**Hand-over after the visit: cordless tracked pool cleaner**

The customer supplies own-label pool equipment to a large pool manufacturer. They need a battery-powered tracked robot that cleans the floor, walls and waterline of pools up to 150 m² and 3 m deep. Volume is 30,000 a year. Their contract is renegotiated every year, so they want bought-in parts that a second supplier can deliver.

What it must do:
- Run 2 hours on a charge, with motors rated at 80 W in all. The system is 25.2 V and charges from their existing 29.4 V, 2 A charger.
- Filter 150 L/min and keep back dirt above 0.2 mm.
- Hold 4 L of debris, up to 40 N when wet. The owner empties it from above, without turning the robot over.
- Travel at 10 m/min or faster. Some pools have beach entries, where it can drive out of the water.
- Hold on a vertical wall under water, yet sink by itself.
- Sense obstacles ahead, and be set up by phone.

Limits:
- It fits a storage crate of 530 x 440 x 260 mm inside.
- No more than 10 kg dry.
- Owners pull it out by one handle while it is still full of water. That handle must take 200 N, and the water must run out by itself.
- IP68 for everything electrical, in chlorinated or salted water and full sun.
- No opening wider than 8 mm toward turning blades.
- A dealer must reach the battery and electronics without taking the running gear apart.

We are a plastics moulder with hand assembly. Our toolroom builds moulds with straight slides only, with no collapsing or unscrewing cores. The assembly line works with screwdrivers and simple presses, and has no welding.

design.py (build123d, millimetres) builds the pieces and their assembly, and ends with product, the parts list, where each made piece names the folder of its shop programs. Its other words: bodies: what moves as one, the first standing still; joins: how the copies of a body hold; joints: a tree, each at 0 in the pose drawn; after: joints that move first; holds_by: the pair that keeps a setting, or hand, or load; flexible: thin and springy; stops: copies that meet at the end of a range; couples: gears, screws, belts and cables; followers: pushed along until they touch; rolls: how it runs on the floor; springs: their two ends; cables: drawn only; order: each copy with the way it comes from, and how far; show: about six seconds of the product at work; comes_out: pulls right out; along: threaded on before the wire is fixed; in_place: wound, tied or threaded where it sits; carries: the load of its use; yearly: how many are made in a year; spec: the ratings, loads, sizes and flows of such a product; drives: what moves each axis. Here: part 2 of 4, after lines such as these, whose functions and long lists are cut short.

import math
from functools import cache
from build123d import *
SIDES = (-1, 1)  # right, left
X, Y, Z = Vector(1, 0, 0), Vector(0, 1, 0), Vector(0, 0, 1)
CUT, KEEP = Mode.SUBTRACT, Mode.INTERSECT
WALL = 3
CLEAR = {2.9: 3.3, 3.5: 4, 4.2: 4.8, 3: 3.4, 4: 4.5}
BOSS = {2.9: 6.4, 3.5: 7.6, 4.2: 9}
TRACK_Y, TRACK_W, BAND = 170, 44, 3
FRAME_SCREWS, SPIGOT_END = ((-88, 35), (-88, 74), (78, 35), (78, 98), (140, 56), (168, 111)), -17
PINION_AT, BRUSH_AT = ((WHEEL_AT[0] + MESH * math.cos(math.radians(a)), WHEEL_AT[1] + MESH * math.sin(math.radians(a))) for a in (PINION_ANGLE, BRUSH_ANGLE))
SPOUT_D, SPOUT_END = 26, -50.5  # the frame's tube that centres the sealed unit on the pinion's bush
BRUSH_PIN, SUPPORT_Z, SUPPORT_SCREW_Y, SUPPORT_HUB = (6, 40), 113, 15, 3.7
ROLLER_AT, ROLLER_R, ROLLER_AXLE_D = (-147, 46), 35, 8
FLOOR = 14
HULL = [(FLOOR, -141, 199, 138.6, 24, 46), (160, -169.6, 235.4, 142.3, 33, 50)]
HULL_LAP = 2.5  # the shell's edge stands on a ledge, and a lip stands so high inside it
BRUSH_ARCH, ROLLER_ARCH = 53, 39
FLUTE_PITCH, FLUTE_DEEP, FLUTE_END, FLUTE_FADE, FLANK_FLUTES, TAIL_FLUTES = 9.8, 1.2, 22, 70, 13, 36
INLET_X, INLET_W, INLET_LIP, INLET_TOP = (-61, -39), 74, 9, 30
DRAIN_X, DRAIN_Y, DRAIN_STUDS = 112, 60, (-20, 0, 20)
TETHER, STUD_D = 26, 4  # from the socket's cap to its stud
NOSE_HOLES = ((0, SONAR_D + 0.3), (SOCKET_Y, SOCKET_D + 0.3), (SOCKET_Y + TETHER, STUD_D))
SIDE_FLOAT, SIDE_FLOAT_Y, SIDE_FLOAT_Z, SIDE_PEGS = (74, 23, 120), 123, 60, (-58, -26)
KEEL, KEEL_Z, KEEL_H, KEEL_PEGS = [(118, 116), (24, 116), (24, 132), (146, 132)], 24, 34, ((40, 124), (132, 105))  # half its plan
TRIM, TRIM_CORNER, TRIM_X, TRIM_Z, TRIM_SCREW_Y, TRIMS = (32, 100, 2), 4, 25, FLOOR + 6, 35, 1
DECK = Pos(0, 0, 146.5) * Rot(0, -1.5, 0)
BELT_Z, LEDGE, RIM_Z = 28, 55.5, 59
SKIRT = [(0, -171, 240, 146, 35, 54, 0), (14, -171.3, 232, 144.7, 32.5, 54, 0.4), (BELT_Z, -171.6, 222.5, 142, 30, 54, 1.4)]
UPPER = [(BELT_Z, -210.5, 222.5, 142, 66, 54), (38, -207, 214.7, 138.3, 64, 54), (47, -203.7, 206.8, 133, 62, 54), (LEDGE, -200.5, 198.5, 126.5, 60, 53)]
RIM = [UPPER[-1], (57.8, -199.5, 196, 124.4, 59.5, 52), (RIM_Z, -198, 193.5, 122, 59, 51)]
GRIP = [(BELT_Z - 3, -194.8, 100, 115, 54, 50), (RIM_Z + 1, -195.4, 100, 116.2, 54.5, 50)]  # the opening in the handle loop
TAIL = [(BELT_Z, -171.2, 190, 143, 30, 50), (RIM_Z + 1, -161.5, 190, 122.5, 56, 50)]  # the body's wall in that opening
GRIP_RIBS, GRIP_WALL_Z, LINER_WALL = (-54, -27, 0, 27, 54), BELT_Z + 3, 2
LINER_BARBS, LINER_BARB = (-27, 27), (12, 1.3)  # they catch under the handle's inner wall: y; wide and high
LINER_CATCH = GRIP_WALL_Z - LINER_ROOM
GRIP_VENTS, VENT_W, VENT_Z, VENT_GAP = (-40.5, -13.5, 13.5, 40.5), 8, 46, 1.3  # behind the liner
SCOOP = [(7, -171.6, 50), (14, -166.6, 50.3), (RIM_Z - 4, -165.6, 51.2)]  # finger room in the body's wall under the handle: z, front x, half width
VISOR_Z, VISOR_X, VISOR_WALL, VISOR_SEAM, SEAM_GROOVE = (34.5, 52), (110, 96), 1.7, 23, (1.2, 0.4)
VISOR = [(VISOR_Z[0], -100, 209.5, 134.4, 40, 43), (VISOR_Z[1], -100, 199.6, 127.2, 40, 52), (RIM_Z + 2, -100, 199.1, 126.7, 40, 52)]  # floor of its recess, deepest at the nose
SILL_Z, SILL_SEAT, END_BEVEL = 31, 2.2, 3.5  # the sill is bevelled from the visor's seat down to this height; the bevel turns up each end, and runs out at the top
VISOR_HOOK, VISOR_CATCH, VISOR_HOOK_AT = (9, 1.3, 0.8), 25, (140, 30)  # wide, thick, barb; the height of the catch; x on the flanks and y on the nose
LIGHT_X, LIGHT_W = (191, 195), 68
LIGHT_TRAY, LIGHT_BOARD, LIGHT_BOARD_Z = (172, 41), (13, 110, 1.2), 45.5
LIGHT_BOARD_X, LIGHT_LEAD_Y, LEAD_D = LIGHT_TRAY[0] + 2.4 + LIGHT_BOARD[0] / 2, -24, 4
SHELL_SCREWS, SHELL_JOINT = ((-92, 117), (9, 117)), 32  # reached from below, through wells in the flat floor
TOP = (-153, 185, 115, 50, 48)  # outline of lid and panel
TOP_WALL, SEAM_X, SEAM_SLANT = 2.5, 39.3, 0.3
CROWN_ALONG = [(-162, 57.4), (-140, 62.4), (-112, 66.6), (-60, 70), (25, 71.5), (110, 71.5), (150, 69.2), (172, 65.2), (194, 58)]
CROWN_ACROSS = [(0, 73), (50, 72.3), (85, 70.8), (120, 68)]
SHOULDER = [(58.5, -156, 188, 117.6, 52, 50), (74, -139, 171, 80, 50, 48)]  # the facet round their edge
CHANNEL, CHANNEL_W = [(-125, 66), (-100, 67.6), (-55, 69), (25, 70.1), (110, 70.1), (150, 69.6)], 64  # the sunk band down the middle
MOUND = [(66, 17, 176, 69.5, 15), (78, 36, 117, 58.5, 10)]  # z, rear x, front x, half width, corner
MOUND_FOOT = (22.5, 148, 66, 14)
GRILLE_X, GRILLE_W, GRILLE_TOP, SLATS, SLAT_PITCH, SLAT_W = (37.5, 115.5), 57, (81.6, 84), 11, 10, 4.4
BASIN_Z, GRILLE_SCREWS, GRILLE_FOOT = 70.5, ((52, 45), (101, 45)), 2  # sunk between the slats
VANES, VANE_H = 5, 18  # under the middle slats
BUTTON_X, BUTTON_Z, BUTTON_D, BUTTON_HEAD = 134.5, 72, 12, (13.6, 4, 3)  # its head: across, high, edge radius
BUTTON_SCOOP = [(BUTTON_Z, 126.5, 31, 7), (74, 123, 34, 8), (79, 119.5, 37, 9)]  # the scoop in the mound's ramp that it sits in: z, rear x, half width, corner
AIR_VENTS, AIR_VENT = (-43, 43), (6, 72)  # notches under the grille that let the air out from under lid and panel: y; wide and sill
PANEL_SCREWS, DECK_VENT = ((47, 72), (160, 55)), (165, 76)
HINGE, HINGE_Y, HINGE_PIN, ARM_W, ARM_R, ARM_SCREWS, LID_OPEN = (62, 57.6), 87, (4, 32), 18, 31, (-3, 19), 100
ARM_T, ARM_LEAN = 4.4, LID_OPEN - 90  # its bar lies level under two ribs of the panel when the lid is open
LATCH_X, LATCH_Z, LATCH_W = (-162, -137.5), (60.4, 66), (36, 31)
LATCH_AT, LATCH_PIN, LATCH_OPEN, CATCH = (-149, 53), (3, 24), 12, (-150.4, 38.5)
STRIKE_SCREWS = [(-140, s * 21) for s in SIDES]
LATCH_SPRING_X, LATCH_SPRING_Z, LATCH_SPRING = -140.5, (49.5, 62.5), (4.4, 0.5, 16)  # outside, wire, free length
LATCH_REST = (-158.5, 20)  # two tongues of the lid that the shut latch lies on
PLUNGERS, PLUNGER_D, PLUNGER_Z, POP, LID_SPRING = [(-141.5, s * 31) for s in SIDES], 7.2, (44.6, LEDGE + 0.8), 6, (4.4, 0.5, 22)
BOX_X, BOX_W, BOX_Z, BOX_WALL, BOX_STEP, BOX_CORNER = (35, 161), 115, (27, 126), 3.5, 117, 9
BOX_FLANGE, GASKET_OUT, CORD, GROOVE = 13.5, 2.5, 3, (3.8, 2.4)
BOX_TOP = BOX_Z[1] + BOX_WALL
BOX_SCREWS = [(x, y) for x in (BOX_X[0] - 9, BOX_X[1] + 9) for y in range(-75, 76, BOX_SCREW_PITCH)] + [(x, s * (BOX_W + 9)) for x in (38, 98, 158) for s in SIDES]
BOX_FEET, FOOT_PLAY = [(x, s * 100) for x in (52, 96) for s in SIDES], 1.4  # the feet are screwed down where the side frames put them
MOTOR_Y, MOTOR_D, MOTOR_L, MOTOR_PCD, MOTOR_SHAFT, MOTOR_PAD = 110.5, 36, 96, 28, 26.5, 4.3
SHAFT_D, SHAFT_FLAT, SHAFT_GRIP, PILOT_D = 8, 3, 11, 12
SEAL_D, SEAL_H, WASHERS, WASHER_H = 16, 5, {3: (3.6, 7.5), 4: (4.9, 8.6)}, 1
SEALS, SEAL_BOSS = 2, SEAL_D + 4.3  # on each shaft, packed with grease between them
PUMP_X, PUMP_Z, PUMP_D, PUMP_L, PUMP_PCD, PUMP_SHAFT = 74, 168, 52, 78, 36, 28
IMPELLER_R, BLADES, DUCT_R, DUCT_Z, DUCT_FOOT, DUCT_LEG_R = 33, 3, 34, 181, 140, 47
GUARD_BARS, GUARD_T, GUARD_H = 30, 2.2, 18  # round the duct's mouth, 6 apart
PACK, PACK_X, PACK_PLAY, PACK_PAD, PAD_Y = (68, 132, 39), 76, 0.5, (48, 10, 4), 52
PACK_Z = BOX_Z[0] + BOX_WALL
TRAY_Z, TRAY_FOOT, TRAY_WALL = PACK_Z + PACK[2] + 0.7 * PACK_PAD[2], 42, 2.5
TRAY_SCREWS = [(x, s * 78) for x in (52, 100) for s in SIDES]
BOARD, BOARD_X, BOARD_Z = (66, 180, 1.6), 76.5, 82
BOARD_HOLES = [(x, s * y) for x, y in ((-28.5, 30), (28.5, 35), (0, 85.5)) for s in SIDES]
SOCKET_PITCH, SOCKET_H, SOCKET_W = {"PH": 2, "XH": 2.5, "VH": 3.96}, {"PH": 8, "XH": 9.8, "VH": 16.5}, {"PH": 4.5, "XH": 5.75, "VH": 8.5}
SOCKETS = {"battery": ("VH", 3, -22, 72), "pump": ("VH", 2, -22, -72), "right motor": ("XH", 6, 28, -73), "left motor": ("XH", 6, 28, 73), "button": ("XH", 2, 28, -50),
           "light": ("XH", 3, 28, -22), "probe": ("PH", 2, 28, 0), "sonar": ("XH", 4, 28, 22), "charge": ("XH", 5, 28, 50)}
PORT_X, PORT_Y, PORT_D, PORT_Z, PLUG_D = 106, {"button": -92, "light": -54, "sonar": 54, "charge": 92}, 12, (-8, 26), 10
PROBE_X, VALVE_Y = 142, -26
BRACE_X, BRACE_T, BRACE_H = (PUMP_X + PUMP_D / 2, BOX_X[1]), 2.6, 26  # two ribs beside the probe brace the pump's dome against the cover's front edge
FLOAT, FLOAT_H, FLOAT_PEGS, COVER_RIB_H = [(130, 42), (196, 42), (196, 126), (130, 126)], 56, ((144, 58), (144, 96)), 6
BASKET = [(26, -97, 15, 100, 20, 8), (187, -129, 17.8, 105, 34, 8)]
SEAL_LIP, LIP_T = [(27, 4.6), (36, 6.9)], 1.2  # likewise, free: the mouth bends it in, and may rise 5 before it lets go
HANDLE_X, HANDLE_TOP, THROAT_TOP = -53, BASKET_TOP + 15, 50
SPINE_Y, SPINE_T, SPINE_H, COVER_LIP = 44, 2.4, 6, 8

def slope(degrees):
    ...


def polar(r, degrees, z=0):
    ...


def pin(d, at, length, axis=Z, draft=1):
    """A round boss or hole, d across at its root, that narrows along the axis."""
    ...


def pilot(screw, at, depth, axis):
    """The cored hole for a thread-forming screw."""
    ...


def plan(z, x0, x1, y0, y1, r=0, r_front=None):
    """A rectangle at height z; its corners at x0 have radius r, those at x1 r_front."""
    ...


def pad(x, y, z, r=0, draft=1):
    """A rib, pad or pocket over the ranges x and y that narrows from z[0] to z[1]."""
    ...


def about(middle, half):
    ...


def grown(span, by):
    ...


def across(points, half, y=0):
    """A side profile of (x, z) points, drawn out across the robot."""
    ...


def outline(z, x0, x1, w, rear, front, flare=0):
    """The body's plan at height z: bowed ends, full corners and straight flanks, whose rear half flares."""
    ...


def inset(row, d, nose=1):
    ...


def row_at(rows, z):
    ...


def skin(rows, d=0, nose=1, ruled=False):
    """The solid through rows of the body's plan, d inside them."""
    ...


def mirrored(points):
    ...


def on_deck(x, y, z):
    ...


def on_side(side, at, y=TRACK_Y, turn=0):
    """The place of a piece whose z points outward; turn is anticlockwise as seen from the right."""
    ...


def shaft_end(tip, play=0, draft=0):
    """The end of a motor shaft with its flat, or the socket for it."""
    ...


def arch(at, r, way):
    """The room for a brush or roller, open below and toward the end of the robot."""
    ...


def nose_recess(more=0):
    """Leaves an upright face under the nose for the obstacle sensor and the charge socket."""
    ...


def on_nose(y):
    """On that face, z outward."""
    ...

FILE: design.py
def fluted(z):
    """The hull's plan with its scallops, which run round the tail and fade out along the flanks."""
    plain, w = outline(*row_at(HULL, z)), row_at(HULL, z)[3]
    flank = [FLUTE_END - k * FLUTE_PITCH / 2 for k in range(2 * FLANK_FLUTES + 1)]
    nose = [e for e in plain.edges() if e.bounding_box().min.X > 100]
    curved = Wire([e for e in plain.edges() if e.bounding_box().max.X < -100])
    first, last = sorted((curved @ 0, curved @ 1), key=lambda p: p.Y)
    tail = Wire([Edge.make_line((flank[-1], -w, z), first), *curved.edges(), Edge.make_line(last, (flank[-1], w, z))])
    round_tail = [tail @ (k / TAIL_FLUTES / 2) for k in range(1, 2 * TAIL_FLUTES)]
    points = [*(Vector(x, -w, z) for x in flank), *round_tail[::1 if round_tail[0].Y < 0 else -1], *(Vector(x, w, z) for x in flank[::-1])]
    deep = lambda p: FLUTE_DEEP * min(0.1 + (FLUTE_END - p.X) / FLUTE_FADE, 1)
    scallops = [Edge.make_three_point_arc(a, m + (b - a).normalized().cross(Z) * deep(m), b) for a, m, b in zip(points[::2], points[1::2], points[2::2])]
    knee = min(e.bounding_box().min.X for e in nose)
    ends = [v for e in nose for v in (e @ 0, e @ 1) if abs(v.X - knee) < 0.01]
    return Wire([*scallops, *nose, *(Edge.make_line((FLUTE_END, p.Y, z), p) for p in ends)])


def tower(x, y, inside):
    """The well for one of the screws that come up into the shell, or the tube round it."""
    top = on_deck(x, y, SHELL_JOINT + 3)
    tube = pin(12 if inside else 16.8, top, top.Z - (0 if inside else FLOOR + 1), -Z, -1)
    return tube & DECK * pad(about(x, 30), about(y, 30), (SHELL_JOINT + (-WALL if inside else 1.5), -200), draft=0)


def well_vent(x, y):
    """Lets the air out of the top of a well."""
    return DECK * pad((x - 11, x - 5.5), about(y, 2), (SHELL_JOINT + 2, SHELL_JOINT - WALL - 4), draft=2)


def guide(x, y, degrees, length, top, lead):
    """A rib that runs away from the basket, with a lead-in at its top."""
    rows = ((FLOOR + WALL - 1, 0, 1.3), (top - 2 * lead, 0.3, 1), (top, lead, 0.8))
    return Pos(x, y) * Rot(0, 0, degrees) * Solid.make_loft([plan(z, start, length + half, -half, half) for z, start, half in rows], True)


def shell_inside():
    """Rows of the shell's inner face."""
    return [(z or -1, -168.6 + z * 0.012, x1 - 3.8, w - 2.6 - z * 0.012, max(30.5 - z / 9, 27.4), front - 2, 0.3 + 0.5 * (z <= BELT_Z)) for z, _, x1, w, _, front, *_ in SKIRT + UPPER[1:]]


@cache
def hull_room(wall=WALL):
    room = skin([row_at(HULL, FLOOR + wall), row_at(HULL, 165)], wall)
    return room.cut(arch(BRUSH_AT, BRUSH_ARCH + wall, 1), arch(ROLLER_AT, ROLLER_ARCH + wall, -1), nose_recess(wall))


def trim_pocket(wall=0):
    return pad(about(TRIM_X, TRIM[0] / 2 + 0.8 + wall), about(0, TRIM[1] / 2 + 0.8 + wall), (FLOOR - 1 + wall, TRIM_Z + wall), TRIM_CORNER + wall, 3)


def inlet_plan(z, d):
    """The inlet's outline, d outside it."""
    return plan(z, *grown(INLET_X, d), *about(0, INLET_W + d), 4 + d)


def make_hull():
    inside, wells = FLOOR + WALL, mirrored(SHELL_SCREWS)
    with BuildPart() as fittings:  # what stands inside
        add(pad(grown(INLET_X, 2.5), about(0, INLET_W + 2.5), (inside - 1, INLET_TOP), 6.5))
        add([pin(BOSS[4.2] + FOOT_PLAY + 4.4, (x, y, inside - 1), 3.5) for x, y in BOX_FEET])
        add(pad(about(BRUSH_AT[0], 13), about(0, 7), (95, SUPPORT_Z), 2))
        add([trim_pocket(WALL - 0.2), *[pin(BOSS[3.5] + 0.4, (TRIM_X, s * TRIM_SCREW_Y, TRIM_Z), 14) for s in SIDES]])
        add([pin(BOSS[3.5], (BRUSH_AT[0], s * SUPPORT_SCREW_Y, SUPPORT_Z), 14, -Z, -1) for s in SIDES])
        for s in SIDES:
            # webs that brace the wells, and ribs that carry the side float on two pegs and guide the basket
            add([pad(about(on_deck(x, y, SHELL_JOINT).X, 1.8), (s * y, s * 142), (inside - 1, 132), draft=0.55) for x, y in SHELL_SCREWS])
            add([pin(5.1, (x, s * SIDE_FLOAT_Y, inside - 1), SIDE_FLOAT_Z + 19 - inside, Z, 0.6) for x in SIDE_PEGS])
            add([guide(x, s * (BASKET[0][3] + 1.3), s * 90, 42, SIDE_FLOAT_Z, 9) for x in SIDE_PEGS])
            # rails that the basket stands on, a stop before it and a ramp behind it
            add(pad((-104, BASKET[0][2] + 5), about(s * 86, 1.1), (inside - 1, BASKET[0][0])))
            ramp = [plan(z, BASKET[0][1] - 15, BASKET[0][1] - back, *about(s * 60, half)) for z, back, half in ((inside - 1, 0.4, 1.3), (BASKET[0][0], 0.6, 1.2), (56, 10, 0.9))]
            add([guide(BASKET[0][2] + 0.6, s * 60, 0, 13, 42, 6), Solid.make_loft(ramp, True)])
            # ribs and pegs for the keel float
            add([pad((BASKET[0][2] + 1, 146), about(s * 22, 1.1), (inside - 1, KEEL_Z)), *[pad(about(x, 12), about(s * y, 1.1), (inside - 1, KEEL_Z)) for x, y in KEEL_PEGS]])
            add([pin(4.5, (x, s * y, inside - 1), KEEL_Z + 19 - inside, Z, 0.6) for x, y in KEEL_PEGS])
        add(hull_room(WALL / 2), mode=KEEP)
    with BuildPart() as hull:
        add(Solid.make_loft([fluted(z) for z in (FLOOR, (FLOOR + HULL[1][0]) / 2, HULL[1][0])]))
        add(DECK * pad(about(0, 300), about(0, 200), (0, 60), draft=0), mode=CUT)
        add(DECK * skin([inset((z, *SKIRT[0][1:]), d) for z, d in ((-3.5, 6), (-1.8, 1.1), (0, 1))], ruled=True))
        add(DECK * skin([row_at(shell_inside()[:2], z) for z in (0, HULL_LAP)], 0.4))
        add([arch(BRUSH_AT, BRUSH_ARCH, 1), arch(ROLLER_AT, ROLLER_ARCH, -1), nose_recess()], mode=CUT)
        add(hull_room(), mode=CUT)
        add(fittings.part)
        add([tower(*at, 0) for at in wells])
        add([tower(*at, 1) for at in wells], mode=CUT)
        add([well_vent(*at) for at in wells], mode=CUT)
        add([DECK * hole for x, y in wells for hole in (pin(CLEAR[4.2], (x, y, SHELL_JOINT), WALL + 1, -Z, 0), pin(BOSS[4.2] + 0.4, (x, y, SHELL_JOINT), 2, Z, -20))], mode=CUT)
        add(pad(grown(INLET_X, 5), about(0, INLET_W + 5), (FLOOR, INLET_LIP), 9, 5))
        add(Solid.make_loft([inlet_plan(z, d) for z, d in ((INLET_LIP, 2.5), (inside, 0.2), (INLET_TOP, 0))], True), mode=CUT)
        add([hole for x, y in BOX_FEET for hole in (pin(4.2 + FOOT_PLAY, (x, y, FLOOR), WALL, Z, 0), pin(BOSS[4.2] + FOOT_PLAY, (x, y, inside), 3, Z, -10))], mode=CUT)
        add(pad(about(BRUSH_AT[0], 10.3), about(0, 4.3), (SUPPORT_Z, 95), draft=-1), mode=CUT)
        add([pilot(3.5, (BRUSH_AT[0], s * SUPPORT_SCREW_Y, SUPPORT_Z), 9.7, -Z) for s in SIDES], mode=CUT)
        add([trim_pocket(), *[pilot(3.5, (TRIM_X, s * TRIM_SCREW_Y, TRIM_Z), 11.5, Z) for s in SIDES]], mode=CUT)
        add([pin(STUD_D, (DRAIN_X, s * DRAIN_Y + y, FLOOR), WALL, Z, 0) for s in SIDES for y in DRAIN_STUDS], mode=CUT)
        add([pad((DRAIN_X + 9, DRAIN_X + 27), about(s * DRAIN_Y + y, 8), (FLOOR, inside), 3, 0) for s in SIDES for y in DRAIN_STUDS], mode=CUT)
        add([on_nose(y) * pin(d, (0, 0, 1), WALL + 2, -Z, 0) for y, d in NOSE_HOLES], mode=CUT)
        spigots, end = [(x, s, z) for x, z in FRAME_SCREWS for s in SIDES], TRACK_Y + SPIGOT_END
        add([pin(BOSS[4.2] - 0.3, (x, s * end, z), end - row_at(HULL, z)[3] + 2, Y * -s, -1) for x, s, z in spigots])
        add([pilot(4.2, (x, s * end, z), 13.5, Y * -s) for x, s, z in spigots], mode=CUT)
        add([pin(SPOUT_D + 1.2, (PINION_AT[0], s * 145, PINION_AT[1]), 12, Y * -s, 1) for s in SIDES], mode=CUT)
    return hull.part


def make_trim_weight():
    with BuildPart() as weight:
        with BuildSketch():
            RectangleRounded(*TRIM[:2], TRIM_CORNER)
            with Locations(*[(0, s * TRIM_SCREW_Y) for s in SIDES]):
                Circle(CLEAR[3.5] / 2, mode=CUT)
        extrude(amount=TRIM[2])
    return weight.part


def make_drain_flap():
    """Hangs under the floor on three pull-through studs; origin under the middle one"""
    with BuildPart() as flap:
        with BuildSketch():
            with Locations((13, 0)):
                RectangleRounded(38, 64, 4)
        extrude(amount=-1.5)
        with Locations(*[(0, y) for y in DRAIN_STUDS]):
            add([pin(STUD_D, (0, 0, 0), WALL, Z, 0), pin(STUD_D + 1.4, (0, 0, WALL), 3.5, Z, 25)])
    return flap.part


def make_basket_seal():
    """A collar stretched round the inlet. Its lip wipes the inside of the basket's mouth at any height, and the water presses it shut"""
    (root, wide), _ = SEAL_LIP
    with BuildPart() as seal:
        add(Solid.make_loft([inlet_plan(FLOOR + WALL, wide), *(inlet_plan(z, d) for z, d in SEAL_LIP)], True))
        add([Solid.make_loft([inlet_plan(z, 2.2) for z in (FLOOR + WALL, root)], True), Solid.make_loft([inlet_plan(z, d - LIP_T) for z, d in SEAL_LIP], True)], mode=CUT)
    return seal.part


# Shell and what it carries

def top_plan(z0, z1, d=0, draft=2):
    """The outline of lid and panel, d inside it at z0."""
    return skin([inset((z0, *TOP), d), inset((z1, *TOP), d + (z1 - z0) * slope(draft))])


def visor_end(z, more=0):
    """The x of the visor's slanted ends at height z."""
    return VISOR_X[0] - more * 1.3 + (VISOR_X[1] - VISOR_X[0]) * (z - VISOR_Z[0]) / (VISOR_Z[1] - VISOR_Z[0])


def visor_zone(more=0, top=RIM_Z + 1):
    """What lies ahead of the visor's slanted ends and over its sill."""
    low = VISOR_Z[0] - more
    a, knee, high = (Vector(visor_end(z, more), -160, z) for z in (low + 5, low, top))
    b, far = knee + X * 7, [(260, -160, low), (260, -160, top), high]
    return Solid.extrude(Face(Wire([Edge.make_bezier(a, knee, b), *map(Edge.make_line, [b, *far], [*far, a])])), Y * 320)


def visor_cheek(side):
    """The flank behind one end of the visor, bevelled toward it."""
    face = lambda z: row_at(VISOR[:2], z)[3] + VISOR_WALL
    step = row_at(UPPER[:2], SILL_Z)[3] - face(SILL_Z)

    def profile(out):
        """out is 0 at the visor's face and 1 at the shell's."""
        bevel = max(out, 0)
        low, more = VISOR_Z[0] - bevel * (VISOR_Z[0] - SILL_Z), bevel * END_BEVEL
        point = lambda x, z: Vector(x, side * (face(z) + out * step), z)
        a, knee, high = (point(visor_end(z, more), z) for z in (low + 5 + bevel, low, RIM_Z + 3))
        b = point(knee.X + 9 + 3 * bevel, low - 0.7)
        back = [b, point(b.X + 1, SILL_Z - 8), point(60, SILL_Z - 8), point(60, RIM_Z + 3), high, a]
        return Wire([Edge.make_bezier(a, knee, b), *map(Edge.make_line, back, back[1:])])
    return Solid.make_loft([profile(out) for out in (-2, 0, 1.8)], True)


def visor_recess(wall=0):
    """The visor's recess with the bevel round it, or the same grown by a wall."""
    floor = skin([row_at(VISOR[:2], SILL_Z - 8), *VISOR[1:]], wall, 1.2, True)
    edges = [inset(VISOR[0], -SILL_SEAT, 1.1), (SILL_Z, -100, *row_at(UPPER[:2], SILL_Z)[2:4], 40, UPPER[0][5])]
    sill = Pos(0, 0, -wall) * skin([row_at(edges, z) for z in (SILL_Z - 3, VISOR_Z[0])], wall / 3)
    room = visor_zone(END_BEVEL + (wall or 1.5)) - floor - sill
    return room if wall else room - [visor_cheek(s) for s in SIDES]


def visor_hooks():
    """Places on the outer edge of the visor's foot, with x outward"""
    x, y = VISOR_HOOK_AT
    foot = outline(*inset(row_at(VISOR[:2], VISOR_Z[0] + 0.3), -VISOR_WALL - 0.15, 1.2))
    spots = [foot.distance_to_with_closest_points(Vector(*p, VISOR_Z[0]))[1] for p in mirrored([(x, VISOR[0][3]), (VISOR[0][2], y)])]
    ways = [foot.tangent_at(p).cross(Z) for p in spots]
    return [Location(Plane(origin=(p.X, p.Y, 0), x_dir=way * math.copysign(1, way.dot(p)), z_dir=Z)) for p, way in zip(spots, ways)]


def visor_slots():
    """Through the sill, behind the visor's face, with room for each hook to bend"""
    wide, thick, barb = VISOR_HOOK
    return [place * pad((-thick - barb - 0.4, 0.4), about(0, wide / 2 + 0.6), (VISOR_CATCH - 1, VISOR_Z[0] + 4), draft=0.6) for place in visor_hooks()]


def light_bar(play, z):
    """The curved strip of the status light."""
    rows = lambda x, way: [(h, 0, x + way * (play - (h - z[0]) * slope(2)), 122, 20, 52) for h in z]
    rows = [[(h, -100, *rest) for h, _, *rest in rows(x, way)] for x, way in zip(LIGHT_X[::-1], (1, -1))]
    return (skin(rows[0]) - skin([(h + e, *rest) for e, (h, *rest) in zip((-1, 1), rows[1])])) & pad((150, 210), about(0, LIGHT_W + play), z, draft=2)


def deck_openings(z=(RIM_Z, LEDGE - WALL - 2), more=0):
    """For the basket, the duct and the hinge arms."""
    well = Solid.make_loft([plan(h, -134 - more - d, 37 + more + d, *about(0, 109 + more + d), 37 + d, 6 + d) for h, d in zip(z, (0.2, 0))], True)
    return [well, pad(grown((25, 147), more), about(0, 56 + more), z, 12), *[pad(grown((30, HINGE[0] + 9), more), about(s * HINGE_Y, ARM_W / 2 + 0.5 + more), z) for s in SIDES]]


def latch_notch():
    return pad((-175, -148), about(0, LATCH_W[0] + 1), (RIM_Z + 1, LEDGE), draft=3)


def grip_ribs():
    rear = [pad((-215, -185), about(y, 1), (LEDGE + 2, GRIP_WALL_Z), draft=0.6) for y in GRIP_RIBS]
    corner = [Pos(-140, s * 62) * Rot(0, 0, s * a) * pad((40, 95), about(0, 1), (LEDGE + 2, GRIP_WALL_Z), draft=0.6) for a in (132, 155) for s in SIDES]
    return rear + corner


def grip_vents(z, d):
    """One strip for each cell of the handle, d deep into its inner wall; it narrows from z[0] to z[1]."""
    strip = lambda x: pad(x, about(0, VENT_W / 2), z)
    strips = [Pos(0, y) * strip((-215, -180)) for y in (*GRIP_VENTS, -70, 70)] + [Pos(-140, s * 62) * Rot(0, 0, s * 143) * strip((50, 95)) for s in SIDES]
    wall = skin([row_at(GRIP, BELT_Z), row_at(GRIP, RIM_Z + 3)], -d)
    return [each & wall if z[0] > z[1] else each - wall for each in strips]


def scoop(more=0):
    return Solid.make_loft([plan(z - more, -184, x + more, *about(0, half + more), 8 + more) for z, x, half in SCOOP], True)


def make_shell():
    under = LEDGE - WALL
    tail = inset(SKIRT[-1], -0.2)
    tail_up = [(BELT_Z - 1, *tail[1:]), (RIM_Z, *inset(tail, -0.35)[1:])]
    inner = shell_inside()
    corner = [(BELT_Z - 2, *inset(inner[2], 0.15)[1:]), (RIM_Z, *inset(inner[2], 0.5)[1:])]
    inner = [*inner[:-1], (RIM_Z - WALL, *inner[-1][1:])]
    lining = skin([(BELT_Z - 1, *UPPER[0][1:]), *UPPER[1:-1], (RIM_Z - WALL, *UPPER[-1][1:])], 3.1)
    with BuildPart() as loop_room:  # the handle is a ribbed channel, open below
        add(lining)
        add(pad((-230, -140), about(0, 160), (0, under), draft=0), mode=KEEP)
        add(skin([row_at(GRIP, z) for z in (GRIP_WALL_Z, RIM_Z)], -2.2) - grip_vents((GRIP_WALL_Z - 1, under + 1), VENT_GAP - 0.2), mode=CUT)
        add(skin(tail_up), mode=CUT)
        add(grip_ribs(), mode=CUT)
    with BuildPart() as room:
        add(skin(inner))
        add(lining & skin(corner) & pad((-230, -141), about(0, 160), (BELT_Z + 1, RIM_Z - WALL - 0.5)) - pad((-240, -100), about(0, 105), (0, RIM_Z), draft=-1))
        add(skin(GRIP, -2.5) & pad((-230, -112), about(0, 160), (BELT_Z - 2, RIM_Z), draft=0) - skin([row_at(TAIL, BELT_Z - 4), TAIL[1]], 3.3), mode=CUT)
        add(scoop(2.8), mode=CUT)
        add(visor_recess(2.9), mode=CUT)
        add([place * pad((-0.5, 14), about(s * 2.6, 1), (VISOR_Z[0] - 1, VISOR_CATCH), draft=0.6) for place in visor_hooks() for s in SIDES], mode=CUT)  # ribs that the visor's hooks catch under
        add(top_plan(under, RIM_Z, -2.8, -2), mode=CUT)
        add([pin(BOSS[2.9], (x, y, CATCH[1] + WALL), 16, Z, -1) for x, y in STRIKE_SCREWS], mode=CUT)
        add([pin(BOSS[4.2], (x, y, SHELL_JOINT), RIM_Z - SHELL_JOINT, Z, -0.6) for x, y in mirrored(SHELL_SCREWS)], mode=CUT)
    with BuildPart() as shell:
        add([skin(UPPER), skin(RIM)])
        add(skin(GRIP) & pad((-230, -112), about(0, 160), (0, 70), draft=0) - skin([row_at(TAIL, BELT_Z - 4), row_at(TAIL, RIM_Z + 3)]), mode=CUT)
        add(loop_room.part, mode=CUT)
        add(skin(SKIRT))
        add(visor_recess(), mode=CUT)
        add(top_plan(LEDGE, RIM_Z + 1, -0.5, -2), mode=CUT)
        add(latch_notch(), mode=CUT)
        add(room.part, mode=CUT)
        add(light_bar(0.15, (under - 1, RIM_Z + 2)), mode=CUT)
        add([scoop(), *grip_vents((RIM_Z + 1, VENT_Z), VENT_GAP), *visor_slots()], mode=CUT)
        add([pin(PLUNGER_D + 0.3, (x, y, LEDGE), WALL, -Z, 0) for x, y in PLUNGERS], mode=CUT)
        add([*deck_openings(), pad((-160.4, -120), about(0, 15), (RIM_Z + 1, under - 1), 2)], mode=CUT)
        add([pilot(2.9, (x, y, CATCH[1] + WALL), 10, Z) for x, y in STRIKE_SCREWS], mode=CUT)
        reach = HINGE_PIN[1] / 2 + 0.4
        fences = [pad((HINGE[0] + a * (HINGE_PIN[0] / 2 + 0.15), HINGE[0] + a * 4.2), (s * HINGE_Y + b * (ARM_W / 2 + 0.6), s * HINGE_Y + b * (reach + 1.5)), (LEDGE, HINGE[1] + 2)) for s in SIDES for a in SIDES for b in SIDES]
        add(fences + [pad(about(HINGE[0], 4), (s * HINGE_Y + b * reach, s * HINGE_Y + b * (reach + 2)), (LEDGE, HINGE[1] + 1.8)) for s in SIDES for b in SIDES])
        add([pin(CLEAR[3.5], (x, y, LEDGE), WALL, -Z, 0) for x, y in mirrored([*PANEL_SCREWS, DECK_VENT])], mode=CUT)
        add([pilot(4.2, (x, y, SHELL_JOINT), 20, Z) for x, y in mirrored(SHELL_SCREWS)], mode=CUT)
    return shell.part


def make_handle_liner():
    """It lines the inner face of the handle loop, and snaps under it."""
    rows, tail = [row_at(GRIP, z) for z in (BELT_Z, RIM_Z + 0.3)], [row_at(TAIL, BELT_Z - 4), row_at(TAIL, RIM_Z + 3)]
    opening = Solid.make_loft([outline(*inset(row_at(GRIP, z), d)) for z, d in ((BELT_Z - 1, LINER_WALL), (RIM_Z - 1.2, LINER_WALL), (RIM_Z + 0.8, LINER_WALL - 1.4))], True)
    with BuildPart() as liner:
        add(skin(rows, 0.03))
        for y in GRIP_VENTS:  # ribs that stand in the handle's vents and set its height
            x = rows[0][1] + 4 * (y / (rows[0][3] - rows[0][4])) ** 2
            add(pad((x - 1.4, x + 1), about(y, 0.7), (RIM_Z + 0.3, VENT_Z), draft=0.6))
        ledge = Solid.make_loft([outline(*inset(row_at(GRIP, z), d)) for z, d in ((BELT_Z, 0.1), (LINER_CATCH - 0.6, -LINER_BARB[1]), (LINER_CATCH, -LINER_BARB[1]))], True)
        add([ledge & pad((-210, -180), about(y, LINER_BARB[0] / 2), (BELT_Z, LEDGE), draft=0) for y in LINER_BARBS])
        add(opening, mode=CUT)
        add([pad((-134, 120), about(0, 160), (70, 0), draft=1), skin(tail, -0.45)], mode=CUT)
    return liner.part


def visor_seams():
    """A fine groove beside each slanted end; its upper side is a ramp, so that it draws."""
    wide, deep = SEAM_GROOVE

    def notch(side, z):
        x, face = visor_end(z) + VISOR_SEAM - wide / 2, row_at(VISOR[:2], z)[3] + VISOR_WALL + 0.1
        return Wire.make_polygon([(x + ahead, side * (face + out), z) for ahead, out in ((0, -deep), (0, deep), (2 * wide, deep))])
    return [Solid.make_loft([notch(s, z) for z in grown(VISOR_Z, 0.5)], True) for s in SIDES]


def make_visor():
    """Four hooks hold its foot on the sill."""
    rows, (wide, thick, barb), tip = [row_at(VISOR[:2], z) for z in (33, 56)], VISOR_HOOK, VISOR_CATCH - 3.5
    with BuildPart() as visor:
        add(skin([row_at(rows, 34), row_at(rows, 54)], -VISOR_WALL - 0.1, 1.2))
        add(skin(rows, -0.1), mode=CUT)
        add(visor_zone(-0.3, VISOR_Z[1]), mode=KEEP)
        add(visor_seams(), mode=CUT)
        root = VISOR_Z[0] + 0.3
        arm = [(-thick - 0.1, root), (0, root), (0.1, VISOR_CATCH), (barb + 0.1, VISOR_CATCH), (barb + 0.1, VISOR_CATCH - 0.6), (-0.1, tip), (0.1 - thick, tip)]
        add([place * across(arm, wide / 2) for place in visor_hooks()])
    return visor.part


def light_tray(z, d=0):
    """The outline of the tray under the light strip, d inside it; it opens downward."""
    rows = [(h, -100, LIGHT_X[1] + 0.2 + (z[1] - h) * slope(1), 122, 20, 52) for h in z]
    return skin(rows, d) & pad((LIGHT_TRAY[0] + d, 220), about(0, LIGHT_W + 1.5 - d), grown(z, 1), 3 - d)

def make_light_lens():
    roof = LEDGE - WALL
    with BuildPart() as lens:
        add(light_bar(0, (roof - 1, RIM_Z + 2)) & skin([(z + 0.7, *rest) for z, *rest in [UPPER[-2], *RIM]], -0.4, ruled=True))
        add(light_tray((LIGHT_TRAY[1], roof)))
        add(light_tray((LIGHT_TRAY[1] - 1, roof - 1.8), 1.8), mode=CUT)
        add([pad(about(LIGHT_BOARD_X, 4), about(s * (LIGHT_BOARD[1] / 2 - 1.5), 0.8), (roof - 1, LIGHT_BOARD_Z + LIGHT_BOARD[2])) for s in SIDES])
    return lens.part


def make_light_board():
    with BuildPart() as board:
        with BuildSketch():
            Rectangle(*LIGHT_BOARD[:2])
        extrude(amount=LIGHT_BOARD[2])
    return board.part


@cache
def crown(lower=0):
    """Everything under the top surface: an arch along the robot with a facet round it and a sunk band."""
    def vault(points, way, base=45):
        feet = [Vector(p.X, p.Y, base) for p in (points[-1], points[0])]
        return Solid.extrude(Face(Wire([Edge.make_spline(points), *map(Edge.make_line, [points[-1], *feet], [*feet, points[0]])])), way)
    along, band = ([Vector(x, -130, z - lower) for x, z in points] for points in (CROWN_ALONG, CHANNEL))
    over = [Vector(-170, s * y, z - lower) for s, points in ((-1, CROWN_ACROSS[:0:-1]), (1, CROWN_ACROSS)) for y, z in points]
    sunk = vault(band, Y * 260, 90) & pad((-170, 190), about(0, CHANNEL_W - 4 + lower / 2), (66 - lower, 80), draft=-45)
    shoulder = Pos(0, 0, -lower) * skin([row_at(SHOULDER, 50), SHOULDER[1]])
    return (vault(along, Y * 260) & vault(over, X * 370) & shoulder) - sunk


def behind_seam(gap):
    x = lambda z: SEAM_X + gap + (z - RIM_Z) * SEAM_SLANT
    return across([(-200, 40), (x(40), 40), (x(90), 90), (-200, 90)], 140)


def mound_foot(more, draft):
    x0, x1, w, r = MOUND_FOOT
    return Solid.make_loft([plan(z, x0 - d, x1 + d, -w - d, w + d, r + d) for z in (50, 90) for d in [more - (z - 69) * slope(draft)]], True)


def mound(d=0):
    return Solid.make_loft([plan(z - d, x0 + d * 0.4, x1 - d * 0.4, d * 0.4 - w, w - d * 0.4, r) for z, x0, x1, w, r in MOUND], True)


def latch_plan(z, more=0, ahead=0):
    x0, x1, (w0, w1) = LATCH_X[0] - more, LATCH_X[1] + more + ahead, (w + more for w in LATCH_W)
    wire = Wire.make_polygon([(x0, -w0, z), (x1, -w1, z), (x1, w1, z), (x0, w0, z)])
    return wire.fillet_2d(4, wire.vertices())


def paddle_z(x):
    return LATCH_Z[0] + (x - LATCH_X[0]) * (LATCH_Z[1] - LATCH_Z[0]) / (LATCH_X[1] - LATCH_X[0])


PADDLE_T = 3.4
BAY_Z = LATCH_AT[1] + (paddle_z(LATCH_X[1]) - PADDLE_T - LATCH_AT[1]) * math.cos(math.radians(LATCH_OPEN)) - (LATCH_X[1] - LATCH_AT[0]) * math.sin(math.radians(LATCH_OPEN)) - 0.05  # stops the pressed latch


def make_lid():
    rest = [(x, paddle_z(x) - PADDLE_T) for x in (-170, LATCH_AT[0] - 2.3)]  # along the underside of the shut latch
    floor = lambda d: across([(x, z - d) for x, z in (*rest, (-141, rest[1][1]), (-138, BAY_Z), (-120, BAY_Z))] + [(-120, 80), (-170, 80)], 60)
    bay = lambda d: Solid.make_loft([latch_plan(52, 0.4 + d, 1), latch_plan(72, 1.4 + d, 5)], True) & floor(d)
    cup = (LATCH_SPRING_X, 0, LATCH_SPRING_Z[0])
    with BuildPart() as room:
        add(top_plan(LEDGE - 1, 80, 2.2) & crown(TOP_WALL))
        add(bay(2.2), mode=CUT)
        add([pin(BOSS[2.9], (x, s * HINGE_Y, LEDGE), 16, Z, -1) for x in ARM_SCREWS for s in SIDES], mode=CUT)
        add([pad((-128, 10), about(s * 52, 0.8), (72, 61)) for s in SIDES], mode=CUT)
        add([pad((-45, 30), about(s * HINGE_Y, 0.9), (72, LEDGE)) for s in SIDES], mode=CUT)
        add([pad(about(x, 0.9), about(s * HINGE_Y, 17), (72, LEDGE)) for x in ARM_SCREWS for s in SIDES], mode=CUT)
        grip = (DECK.inverse() * Pos(HANDLE_X, 0, HANDLE_TOP + 1.5)).position
        add([pad(about(grip.X, 0.9), (s * (SPINE_Y - 12), s * 52), (72, grip.Z)) for s in SIDES], mode=CUT)  # they keep the basket's mouth over its seal
    with BuildPart() as lid:
        add(top_plan(LEDGE, 80) & crown())
        add(behind_seam(-0.45), mode=KEEP)
        add([mound_foot(1.2, 3), bay(0)], mode=CUT)
        add(room.part, mode=CUT)
        add([pilot(2.9, (x, s * HINGE_Y, LEDGE), 11.5, Z) for x in ARM_SCREWS for s in SIDES], mode=CUT)
        tongue = [(LATCH_REST[0], LEDGE), (rest[1][0], LEDGE), rest[1], (LATCH_REST[0], paddle_z(LATCH_REST[0]) - PADDLE_T)]
        add([across(tongue, 5, s * LATCH_REST[1]) for s in SIDES] + [pin(PLUNGER_D, (x, y, PLUNGER_Z[1]), 2, Z, -3) for x, y in PLUNGERS])
        add([pad(about(LATCH_AT[0], 3.6), (s * 7.5, s * LATCH_PIN[1] / 2), (LEDGE + 2.6, LATCH_AT[1] - 3.5)) for s in SIDES])
        add(pin(LATCH_SPRING[0] + 4.4, (*cup[:2], BAY_Z - 1.5), BAY_Z + 0.5 - cup[2], -Z, 3))
        add([pin(LATCH_SPRING[0] + 0.3, cup, 14, Z, -5), pad((-160, LATCH_AT[0] + 5.1), about(0, 7.4), (BAY_Z + 2, LEDGE - 0.5), draft=0) - pin(LATCH_SPRING[0] + 4.2, (*cup[:2], 50), BAY_Z - 51.5, Z, 0)], mode=CUT)
        add(pin(LATCH_PIN[0], (LATCH_AT[0], -20, LATCH_AT[1]), 40, Y, 0), mode=CUT)
    return lid.part


def make_latch():
    """A paddle that rocks on a pin; pressing its dimple swings two hooks back from under the shell's catch."""
    x0, x1 = grown(LATCH_X, 2)
    x, (catch_x, catch_z) = LATCH_AT[0], CATCH
    with BuildPart() as latch:
        add(Solid.make_loft([latch_plan(LEDGE + 0.5, 0.2), latch_plan(68, -0.5)], True))
        add(across([(x0, LEDGE + 0.5), (LATCH_X[0] + 2, LEDGE + 0.5), (LATCH_X[0] + 2.2, paddle_z(LATCH_X[0] + 2.2) - PADDLE_T), (x1, paddle_z(x1) - PADDLE_T), (x1, paddle_z(x1)), (x0, paddle_z(x0))], 40), mode=KEEP)
        dimple = LATCH_X[1] - 6
        add(Pos(dimple, 0, paddle_z(dimple)) * Rot(0, -13, 0) * pad(about(0, 5), about(0, 22), (0.5, -0.7), 4.5, 55), mode=CUT)
        add([pad((x - 7, front), about(s * 5.4, 1.7), (paddle_z(x - 7) - 0.6, z), draft=0.6) for front, z in ((x + 3.3, LATCH_AT[1] - 4), (catch_x - 0.7, catch_z - 2)) for s in SIDES])
        barb = [(catch_x - 3.4, catch_z - 6.5), (catch_x - 2.6, catch_z - 6.5), (catch_x + 1.8, catch_z - 1.3), (catch_x + 1.8, catch_z - 0.3), (catch_x - 5.2, catch_z - 0.3), (catch_x - 5.2, catch_z - 2)]
        add([across(barb, 1.3, s * 5.4) for s in SIDES])
        add(pin(LATCH_PIN[0] + 0.3, (x, -10, LATCH_AT[1]), 20, Y, 0), mode=CUT)
        seat = (LATCH_SPRING_X, 0, LATCH_SPRING_Z[1])
        add(pin(LATCH_SPRING[0] + 0.4, seat, 3, -Z, -5), mode=CUT)
        add(pin(LATCH_SPRING[0] - 2 * LATCH_SPRING[1] - 0.4, seat, 1.6, -Z, 15))
    return latch.part


def make_latch_strike():
    """The bar that the hooks catch under, with a peg for each plunger's spring"""
    x, z = CATCH
    with BuildPart() as strike:
        add(pad((x, STRIKE_SCREWS[1][0] + 5), about(0, PLUNGERS[1][1] + 5), (z, z + WALL), 3))
        add([pin(LID_SPRING[0] - 2 * LID_SPRING[1] - 0.3, (*at, z + WALL), 3, Z, 5) for at in PLUNGERS])
        add([pin(CLEAR[2.9], (*at, z), WALL, Z, 0) for at in STRIKE_SCREWS], mode=CUT)
    return strike.part


LATCH_SPRING_L = LATCH_SPRING_Z[1] - LATCH_SPRING_Z[0]
LID_SPRING_Z = (CATCH[1] + WALL, PLUNGER_Z[1] - 1.3)
LID_SPRING_L = LID_SPRING_Z[1] - LID_SPRING_Z[0]


def coil_spring(outside, wire, length):
    with BuildPart() as spring:
        with BuildSketch():
            Circle(outside / 2)
            Circle(outside / 2 - wire, mode=CUT)
        extrude(amount=length)
    return spring.part


def make_latch_spring():
    return coil_spring(*LATCH_SPRING[:2], LATCH_SPRING_L)


def make_lid_spring():
    return coil_spring(*LID_SPRING[:2], LID_SPRING_L)


def make_lid_plunger():
    """A thimble over its spring; its flange stops under the shell's deck"""
    (low, top), flange = PLUNGER_Z, LEDGE - WALL - POP
    with BuildPart() as plunger:
        add(pin(PLUNGER_D, (0, 0, low), top - low, Z, 0.55))
        chamfer(plunger.edges().group_by(Axis.Z)[-1], 0.5)
        add(pin(PLUNGER_D + 2.4, (0, 0, low), flange - low))
        add(pin(LID_SPRING[0] + 0.5, (0, 0, low), LID_SPRING_Z[1] - low, Z, 0.55), mode=CUT)
    return plunger.part


def make_hinge_arm():
    """A gooseneck that lifts the lid clear of the panel; origin on the hinge, z along it"""
    half, foot, inner, outer = ARM_W / 2, LEDGE - HINGE[1], *about(ARM_R, ARM_T / 2)
    with BuildPart() as arm:
        with BuildSketch(Plane.XZ):
            Polygon((inner, 0), (inner + 0.15, -half), (outer - 0.15, -half), (outer, 0), (outer - 0.15, half), (inner + 0.15, half), align=None)
        revolve(axis=Axis.Z)
        add(pad((-50, 50), (-50, foot - 1), about(0, 10), draft=0) & Rot(0, 0, ARM_LEAN) * pad((-50, 0), about(0, 50), about(0, 10), draft=0), mode=KEEP)
        for s in SIDES:
            add([Rot(0, 0, ARM_LEAN) * pad(about(0, ARM_T / 2), (-0.1 - outer, 0), (0, s * half)), pin(HINGE_PIN[0] + 5.5, (0, 0, 0), half, Z * s)])
            add(pad((ARM_SCREWS[0] - 5 - HINGE[0], 0.3 - inner), (foot - ARM_T, foot), (0, s * half), draft=0.6))
        add([pin(HINGE_PIN[0], (0, 0, 0), half, Z * s, -0.55) for s in SIDES], mode=CUT)
        add([pin(CLEAR[2.9], (x - HINGE[0], 0, 0), 10, -Y, -0.6) for x in ARM_SCREWS], mode=CUT)
    return arm.part


OUTLET_X = PUMP_X + 2  # where the pump's axis meets the leaning panel


def basin(more=0):
    return pad(grown(GRILLE_X, more - 3.2), about(0, GRILLE_W - 3.2 + more), (MOUND[1][0] + 1, BASIN_Z - more), 6 + more, 2)


def button_scoop(wall=0):
    """Dished at the back, and open toward the nose."""
    return Solid.make_loft([plan(z - wall, x - wall / 2, MOUND_FOOT[1] + 20, *about(0, half + wall * 0.7), r + wall / 2) for z, x, half, r in BUTTON_SCOOP])


def air_vents():
    return [pad((GRILLE_X[1] - 5, GRILLE_X[1] - 0.3), about(y, AIR_VENT[0] / 2), (MOUND[1][0] + 1, AIR_VENT[1])) for y in AIR_VENTS]


def make_top_panel():
    button = (BUTTON_X, 0, BUTTON_Z)
    with BuildPart() as room:
        add(top_plan(LEDGE - 1, 80, 2.2) & crown(TOP_WALL))
        add(mound(TOP_WALL) & pad((0, MOUND_FOOT[1] - TOP_WALL), about(0, MOUND_FOOT[2] - 1), (50, 90), 12, 3))
        add([basin(TOP_WALL), button_scoop(TOP_WALL)], mode=CUT)
        # bosses, ribs, stops for the open lid, and keepers over the hinge pins
        add([pin(BOSS[3.5], (x, y, LEDGE), 16, Z, -1) for x, y in mirrored(PANEL_SCREWS)], mode=CUT)
        add([pin(BOSS[2.9], (x, y, BASIN_Z - 1), 8.5, -Z) for x, y in mirrored(GRILLE_SCREWS)], mode=CUT)
        add([pad((PANEL_SCREWS[0][0], 135), about(s * PANEL_SCREWS[0][1], 1), (72, 60.2)) for s in SIDES], mode=CUT)
        add([pad(about(PANEL_SCREWS[0][0] + k * 2.4, 1.2), (s * 62, s * (HINGE_Y - 4)), (74, HINGE[1] + ARM_T / 2 - 0.05)) for s in SIDES for k in SIDES], mode=CUT)
        add([pad(about(HINGE[0], 1.1), about(s * HINGE_Y + b * (ARM_W / 2 + 4), 3), (72, HINGE[1] + HINGE_PIN[0] / 2 + 0.2)) for s in SIDES for b in SIDES], mode=CUT)
    with BuildPart() as panel:
        add(top_plan(LEDGE, 80) & crown())
        add(behind_seam(0.45) - mound_foot(0, 3), mode=CUT)
        add(mound() & mound_foot(-0.3, 3))
        add([basin(), button_scoop()], mode=CUT)
        add(room.part, mode=CUT)
        add(air_vents(), mode=CUT)
        add([pin(2 * DUCT_R, (OUTLET_X, 0, BASIN_Z), 5, -Z, 3), pin(BUTTON_D + 0.2, button, 6, -Z, 0)], mode=CUT)
        add([pilot(2.9, (x, y, BASIN_Z), 8.2, -Z) for x, y in mirrored(GRILLE_SCREWS)], mode=CUT)
        add([pilot(3.5, (x, y, LEDGE), 9.7 if x > MOUND_FOOT[1] else 12.6, Z) for x, y in mirrored(PANEL_SCREWS)], mode=CUT)
    return panel.part


def make_grille():
    """It comes off from above with its guide vanes, and lays the impeller bare."""
    seat, rake = MOUND[1][0], math.degrees(math.atan2(GRILLE_TOP[1] - GRILLE_TOP[0], GRILLE_X[1] - GRILLE_X[0]))
    middle, top = sum(GRILLE_X) / 2, sum(GRILLE_TOP) / 2
    rim = lambda z, d: plan(z, *grown(GRILLE_X, -d), *about(0, GRILLE_W - d), 9 - d / 2)
    raked = lambda z, d: Pos(middle, 0, top) * Rot(0, -rake, 0) * Pos(-middle, 0, -top) * rim(z, d)
    with BuildPart() as grille:
        add(Solid.make_loft([rim(seat, 0), rim(seat + 1.3, 0.03), raked(top - 1.9, 0.5), raked(top - 0.6, 1.8), raked(top, 4)], True))
        gaps = [(k - (SLATS - 2) / 2) * SLAT_PITCH for k in range(SLATS - 1)]
        add([pad(grown(GRILLE_X, 3), about(y, (SLAT_PITCH - SLAT_W) / 2), (seat + 1.6, 90), draft=-4) for y in gaps], mode=CUT)
        add([pad(grown(GRILLE_X, -4.5), about(y, (SLAT_PITCH - SLAT_W) / 2 - 0.1), (seat, seat + 2), draft=0) for y in gaps], mode=CUT)
        add([pad(grown(GRILLE_X, -9), about(s * (GRILLE_W - 5.4), 1.4), (seat, seat + 2), 1, 3) for s in SIDES], mode=CUT)
        # vanes, and wells for the screws
        for y in [(k - (VANES - 1) / 2) * SLAT_PITCH for k in range(VANES)]:
            add(pad(about(OUTLET_X, math.sqrt((DUCT_R - 3) ** 2 - y**2)), about(y, 1), (seat, seat - VANE_H), draft=0.6))
        add([pin(9.8, (x, y, seat), seat - BASIN_Z, -Z) for x, y in mirrored(GRILLE_SCREWS)])
        add([hole for x, y in mirrored(GRILLE_SCREWS) for hole in (pin(5.9, (x, y, BASIN_Z + GRILLE_FOOT), 14, Z, -0.6), pin(CLEAR[2.9], (x, y, BASIN_Z), GRILLE_FOOT, Z, 0))], mode=CUT)
    return grille.part


# The sealed unit

def box_plan(z, d=0):
    """The box's outline at height z, d inside it."""
    d += (BOX_Z[1] - z) * slope(1) * (z < BOX_Z[1])
    return plan(z, *grown(BOX_X, -d), *about(0, BOX_W - d), BOX_CORNER - d)


def box_band(z0, z1, d, draft=1):
    """A prism on the outline at the joint, d outside it at z0."""
    return pad(grown(BOX_X, d), about(0, BOX_W + d), (z0, z1), BOX_CORNER + d, draft)


def box_body(d):
    """Deep behind for the battery, with a trough in front for the gearmotors; d inside it."""
    (x, z), r = PINION_AT, MOTOR_D / 2 + 2.5 + BOX_WALL - d
    step, rim = BOX_STEP - d, BOX_Z[1] + bool(d)
    keep = across([(0, 0), (step - 2, 0), (step, z - r), (x, z - r), (x, z), (x + r - 0.2, z - 3), (x + r + 6, rim + 5), (0, rim + 5)], 130) + pin(2 * r, (x, -130, z), 260, Y, 0)
    return Solid.make_loft([box_plan(BOX_Z[0] + d, d), box_plan(rim, d)], True) & keep


def motor_screws(pcd):
    return [polar(pcd / 2, 45 + 90 * k) for k in range(4)]


def seal_boss(z):
    return pin(SEAL_BOSS, (0, 0, z), SEALS * SEAL_H + 0.2, Z, 0.55)


def seal_bore(z, wall):
    """Seat for lip seals 8 x 16 x 5 on the face z, and the pilot bore under it."""
    return [pin(SEAL_D, (0, 0, z), SEALS * SEAL_H + 1, Z, 0), pin(SEAL_D + 1, (0, 0, z + SEALS * SEAL_H + 0.2), 0.6, -Z, 45), pin(PILOT_D + 0.1, (0, 0, z), wall + 1, -Z, 0)]


def make_motor_box():
    rim, floor, ends = BOX_Z[1], PACK_Z, [on_side(s, PINION_AT, MOTOR_Y) for s in SIDES]
    with BuildPart() as room:
        add(box_body(BOX_WALL))
        add([pad(about(PINION_AT[0] + k * 13.4, 1.4), (s * MOTOR_Y, s * 120), (60, PINION_AT[1] + 12), draft=0) for k in SIDES for s in SIDES], mode=CUT)  # square seats for the gearmotors
        add([pin(BOSS[3.5], (x, y, TRAY_FOOT), TRAY_FOOT - floor + 1, -Z, -1) for x, y in TRAY_SCREWS], mode=CUT)
        add([pad((BOX_X[0], BOX_STEP), about(s * (PACK[1] / 2 + PACK_PLAY + 1.2), 1.2), (floor - 1, floor + 10)) for s in SIDES], mode=CUT)
        add([pad((PACK_X + k * (PACK[0] / 2 + PACK_PLAY), PACK_X + k * 45), about(y, 1.3), (floor - 1, floor + 22)) for k in SIDES for y in (-40, 0, 40)], mode=CUT)
    with BuildPart() as box:
        add(box_body(0))
        add(box_band(rim, rim - 4.4, BOX_FLANGE))
        add([pin(BOSS[3.5], (x, y, rim - 1), 11, -Z) for x, y in BOX_SCREWS])
        gussets = [pad((x, sum(BOX_X) / 2 + math.copysign(61, x - sum(BOX_X) / 2)), about(y, 1.1), (rim - 1, rim - 11)) if abs(y) < BOX_W
                   else pad(about(x, 1.1), (y, math.copysign(BOX_W - 5, y)), (rim - 1, rim - 11)) for x, y in BOX_SCREWS]
        add(gussets)
        add([pin(BOSS[4.2], (x, y, FLOOR + WALL), BOX_Z[0] + 1 - FLOOR - WALL, Z, -1) for x, y in BOX_FEET])
        add([end * boss for end in ends for boss in (pin(MOTOR_D + 2, (0, 0, MOTOR_PAD), 3, -Z, -5), seal_boss(MOTOR_PAD))])
        add(room.part, mode=CUT)
        add(box_band(rim + 1, rim - GROOVE[1], GASKET_OUT + GROOVE[0] / 2, 2) - box_band(rim + 2, rim - 4, GASKET_OUT - GROOVE[0] / 2 - 0.1, -2), mode=CUT)
        add([end * hole for end in ends for hole in seal_bore(MOTOR_PAD, MOTOR_PAD) + [pin(CLEAR[3], p - Z, MOTOR_PAD + 2, Z, 0) for p in motor_screws(MOTOR_PCD)]], mode=CUT)
        add([pilot(3.5, (x, y, rim), 9.8, -Z) for x, y in BOX_SCREWS] + [pilot(3.5, (x, y, TRAY_FOOT), 10.6, -Z) for x, y in TRAY_SCREWS], mode=CUT)
        add([pilot(4.2, (x, y, FLOOR + WALL), 10.8, Z) for x, y in BOX_FEET], mode=CUT)
    return box.part


def make_box_gasket():
    with BuildPart() as gasket:
        path = plan(0, *grown(BOX_X, GASKET_OUT), *about(0, BOX_W + GASKET_OUT), BOX_CORNER + GASKET_OUT)
        with BuildSketch(Plane(origin=path @ 0, z_dir=path % 0)):
            Circle(CORD / 2)
        sweep(path=path)
    return gasket.part


DUCT_LEGS = [Vector(PUMP_X, 0, DUCT_FOOT) + polar(DUCT_LEG_R, 120 * k) for k in range(3)]


def make_box_cover():
    rim, pump, crown_z = BOX_Z[1], Pos(PUMP_X, 0), PUMP_Z + BOX_WALL
    with BuildPart() as cover:
        add(box_band(rim, BOX_TOP, BOX_FLANGE))
        add(box_band(rim, rim - 3, -BOX_WALL - 0.4, 3) - box_band(rim + 1, rim - 4, -BOX_WALL - 2.6, -3))
        add([pin(PUMP_D + 2 * BOX_WALL + 2.6, (PUMP_X, 0, rim), crown_z - rim), pump * seal_boss(crown_z)])
        ribs = (BOX_TOP, BOX_TOP + COVER_RIB_H)
        add([pad(grown(BOX_X, -1), about(s * y, 1.1), ribs) for y in (73, 113) for s in SIDES] + [pad(about(x, 1.1), (s * 36, s * 113), ribs) for x in (66, 86, 132, 153) for s in SIDES])
        taper = across([(BRACE_X[0], BOX_TOP), (BRACE_X[1], BOX_TOP), (BRACE_X[1], ribs[1]), (BRACE_X[0], BOX_TOP + BRACE_H)], BOX_W)
        add([pad(BRACE_X, about(s * VALVE_Y / 2, BRACE_T / 2), (BOX_TOP, BOX_TOP + BRACE_H), draft=0.6) & taper for s in SIDES])
        add([pin(BOSS[3.5], p, DUCT_FOOT - BOX_TOP, -Z, -1) for p in DUCT_LEGS] + [pin(8, (x, y, BOX_TOP), 26) for x, y in mirrored(FLOAT_PEGS)])
        add([pin(3.6, (x, y, BOX_TOP + 26), 25, -Z, 0.6) for x, y in mirrored(FLOAT_PEGS)] + [pilot(3.5, p, 10.6, -Z) for p in DUCT_LEGS], mode=CUT)
        add(pin(PUMP_D + 2.6, (PUMP_X, 0, rim - 4), PUMP_Z - rim + 4), mode=CUT)
        add([pump * hole for hole in seal_bore(crown_z, BOX_WALL) + [pin(CLEAR[4], p + Z * PUMP_Z, BOX_WALL, Z, 0) for p in motor_screws(PUMP_PCD)]], mode=CUT)
        add([pin(CLEAR[3.5], (x, y, rim), BOX_WALL, Z, 0) for x, y in BOX_SCREWS], mode=CUT)
        add([pin(PORT_D + 0.2, (x, y, rim), BOX_WALL, Z, -1) for x, y in [(PORT_X, y) for y in PORT_Y.values()] + [(PROBE_X, 0), (PROBE_X, VALVE_Y)]], mode=CUT)
    return cover.part


def make_battery_tray():
    """Holds the pack down and carries the main board."""
    top = TRAY_Z + TRAY_WALL
    with BuildPart() as tray:
        add(pad(about(BOARD_X, BOARD[0] / 2 + 1), about(0, BOARD[1] / 2 + 1), (TRAY_Z, top), 4))
        add([pin(13, (x, y, TRAY_Z), TRAY_Z - TRAY_FOOT, -Z) for x, y in TRAY_SCREWS])
        add([pin(BOSS[2.9], (BOARD_X + x, y, BOARD_Z), BOARD_Z - top, -Z, -1) for x, y in BOARD_HOLES])
        add([pad(about(BOARD_X + x, 0.9), about(0, BOARD[1] / 2 - 1), (top, BOARD_Z - 1.2)) for x in (-15, -7, 7, 15)])
        add([hole for x, y in TRAY_SCREWS for hole in (pin(8.8, (x, y, top), top - TRAY_FOOT - TRAY_WALL, -Z), pin(CLEAR[3.5], (x, y, TRAY_FOOT), TRAY_WALL, Z, 0))], mode=CUT)
        add([pilot(2.9, (BOARD_X + x, y, BOARD_Z), 10, -Z) for x, y in BOARD_HOLES], mode=CUT)
    return tray.part


def make_battery_pad():
    with BuildPart() as cushion:
        with BuildSketch():
            RectangleRounded(*PACK_PAD[:2], 3)
        extrude(amount=PACK_PAD[2])
    return cushion.part


def make_main_board():
    with BuildPart() as board:
        with BuildSketch():
            Rectangle(*BOARD[:2])
            with Locations(*BOARD_HOLES):
                Circle(1.6, mode=CUT)
            with Locations(*[(x - 0.5, y + SOCKET_PITCH[series] * (k - (poles - 1) / 2)) for series, poles, x, y in SOCKETS.values() if series == "VH" for k in range(poles)]):
                Circle(0.85, mode=CUT)  # pins of the JST VH headers
        extrude(amount=BOARD[2])
    return board.part


BLADE_Z, BLADE_PITCH = PUMP_SHAFT - 4.5, 30  # over the pump motor's face; advance in one turn


def blade_section(r, to=None):
    """A blade cut square to its own radius, or the room between its middle and the level to."""
    half, thick = 0.75 * r + 1, 2.6 - r / 40
    rise = -min(half * BLADE_PITCH / (math.tau * r), 5)
    if to:
        return Wire.make_polygon([(r, -half, BLADE_Z - rise), (r, half, BLADE_Z + rise), (r, half, to), (r, -half, to)])
    lens = [(-1, -0.25), (-1, 0.25), (-0.5, 0.45), (0.3, 0.5), (1, 0.3), (1, -0.3), (0.3, -0.5), (-0.5, -0.45)]
    return Wire.make_polygon([(r, u * half, BLADE_Z + u * rise + v * thick) for u, v in lens])


def make_impeller():
    """Origin on the motor's face; it turns anticlockwise, seen from above."""
    low = PUMP_SHAFT - SHAFT_GRIP
    with BuildPart() as impeller:
        with PolarLocations(0, BLADES):
            add(Solid.make_loft([blade_section(r) for r in (4.5, IMPELLER_R + 1)], True))
        add(pin(2 * IMPELLER_R, (0, 0, 0), 40, Z, 0), mode=KEEP)
        add([pin(14.4, (0, 0, BLADE_Z), BLADE_Z - low, -Z, 0.6), pin(14.4, (0, 0, BLADE_Z), PUMP_SHAFT + WALL - BLADE_Z, Z, 0.6)])
        add([shaft_end(PUMP_SHAFT, 0.02, 0.55), pin(SHAFT_D + 1.2, (0, 0, low), 0.8, Z, 45), pin(CLEAR[4], (0, 0, PUMP_SHAFT), WALL, Z, 0)], mode=CUT)
    return impeller.part


def make_pump_duct():
    """A shroud on three hollow legs; bars round its mouth keep fingers from the impeller."""
    centre, flange = Vector(PUMP_X, 0, DUCT_Z), DUCT_Z + 2.5
    with BuildPart() as duct:
        add([pin(2 * DUCT_R + 7, centre, 40, Z, 1.6), pin(2 * DUCT_R + 14, centre, 2.5)])
        add([Pos(PUMP_X, 0) * Rot(0, 0, 120 * k) * pad((DUCT_R, DUCT_LEG_R + 7.5), about(0, 7.5), (DUCT_Z, flange), 7) for k in range(3)])
        add([pin(13.4, (p.X, p.Y, DUCT_Z), DUCT_Z - DUCT_FOOT, -Z) for p in DUCT_LEGS])
        waist = Vector(PUMP_X, 0, PUMP_Z + BLADE_Z)
        add([pin(2 * DUCT_R, waist, 30, Z, -0.6), pin(2 * DUCT_R, waist, 30, -Z, -0.6), pin(2 * DUCT_R + 5, centre, 2.4, Z, 42)], mode=CUT)
        bar, leg_bar = (pad((DUCT_R + 2.7, DUCT_R + out), about(0, GUARD_T / 2), (DUCT_Z, DUCT_Z - GUARD_H), draft=0.6) for out in (6.8, 7.8))  # those before the legs run into them
        add([Pos(PUMP_X, 0) * Rot(0, 0, 360 * k / GUARD_BARS) * (bar if k % (GUARD_BARS // len(DUCT_LEGS)) else leg_bar) for k in range(GUARD_BARS)])
        add([hole for p in DUCT_LEGS for hole in (pin(9.2, (p.X, p.Y, flange), flange - DUCT_FOOT - 2.5, -Z), pin(CLEAR[3.5], p, 2.5, Z, 0))], mode=CUT)
        add(DECK * pad((0, 150), about(0, 60), (BASIN_Z - TOP_WALL - 0.4, 100), draft=0), mode=CUT)
    return duct.part
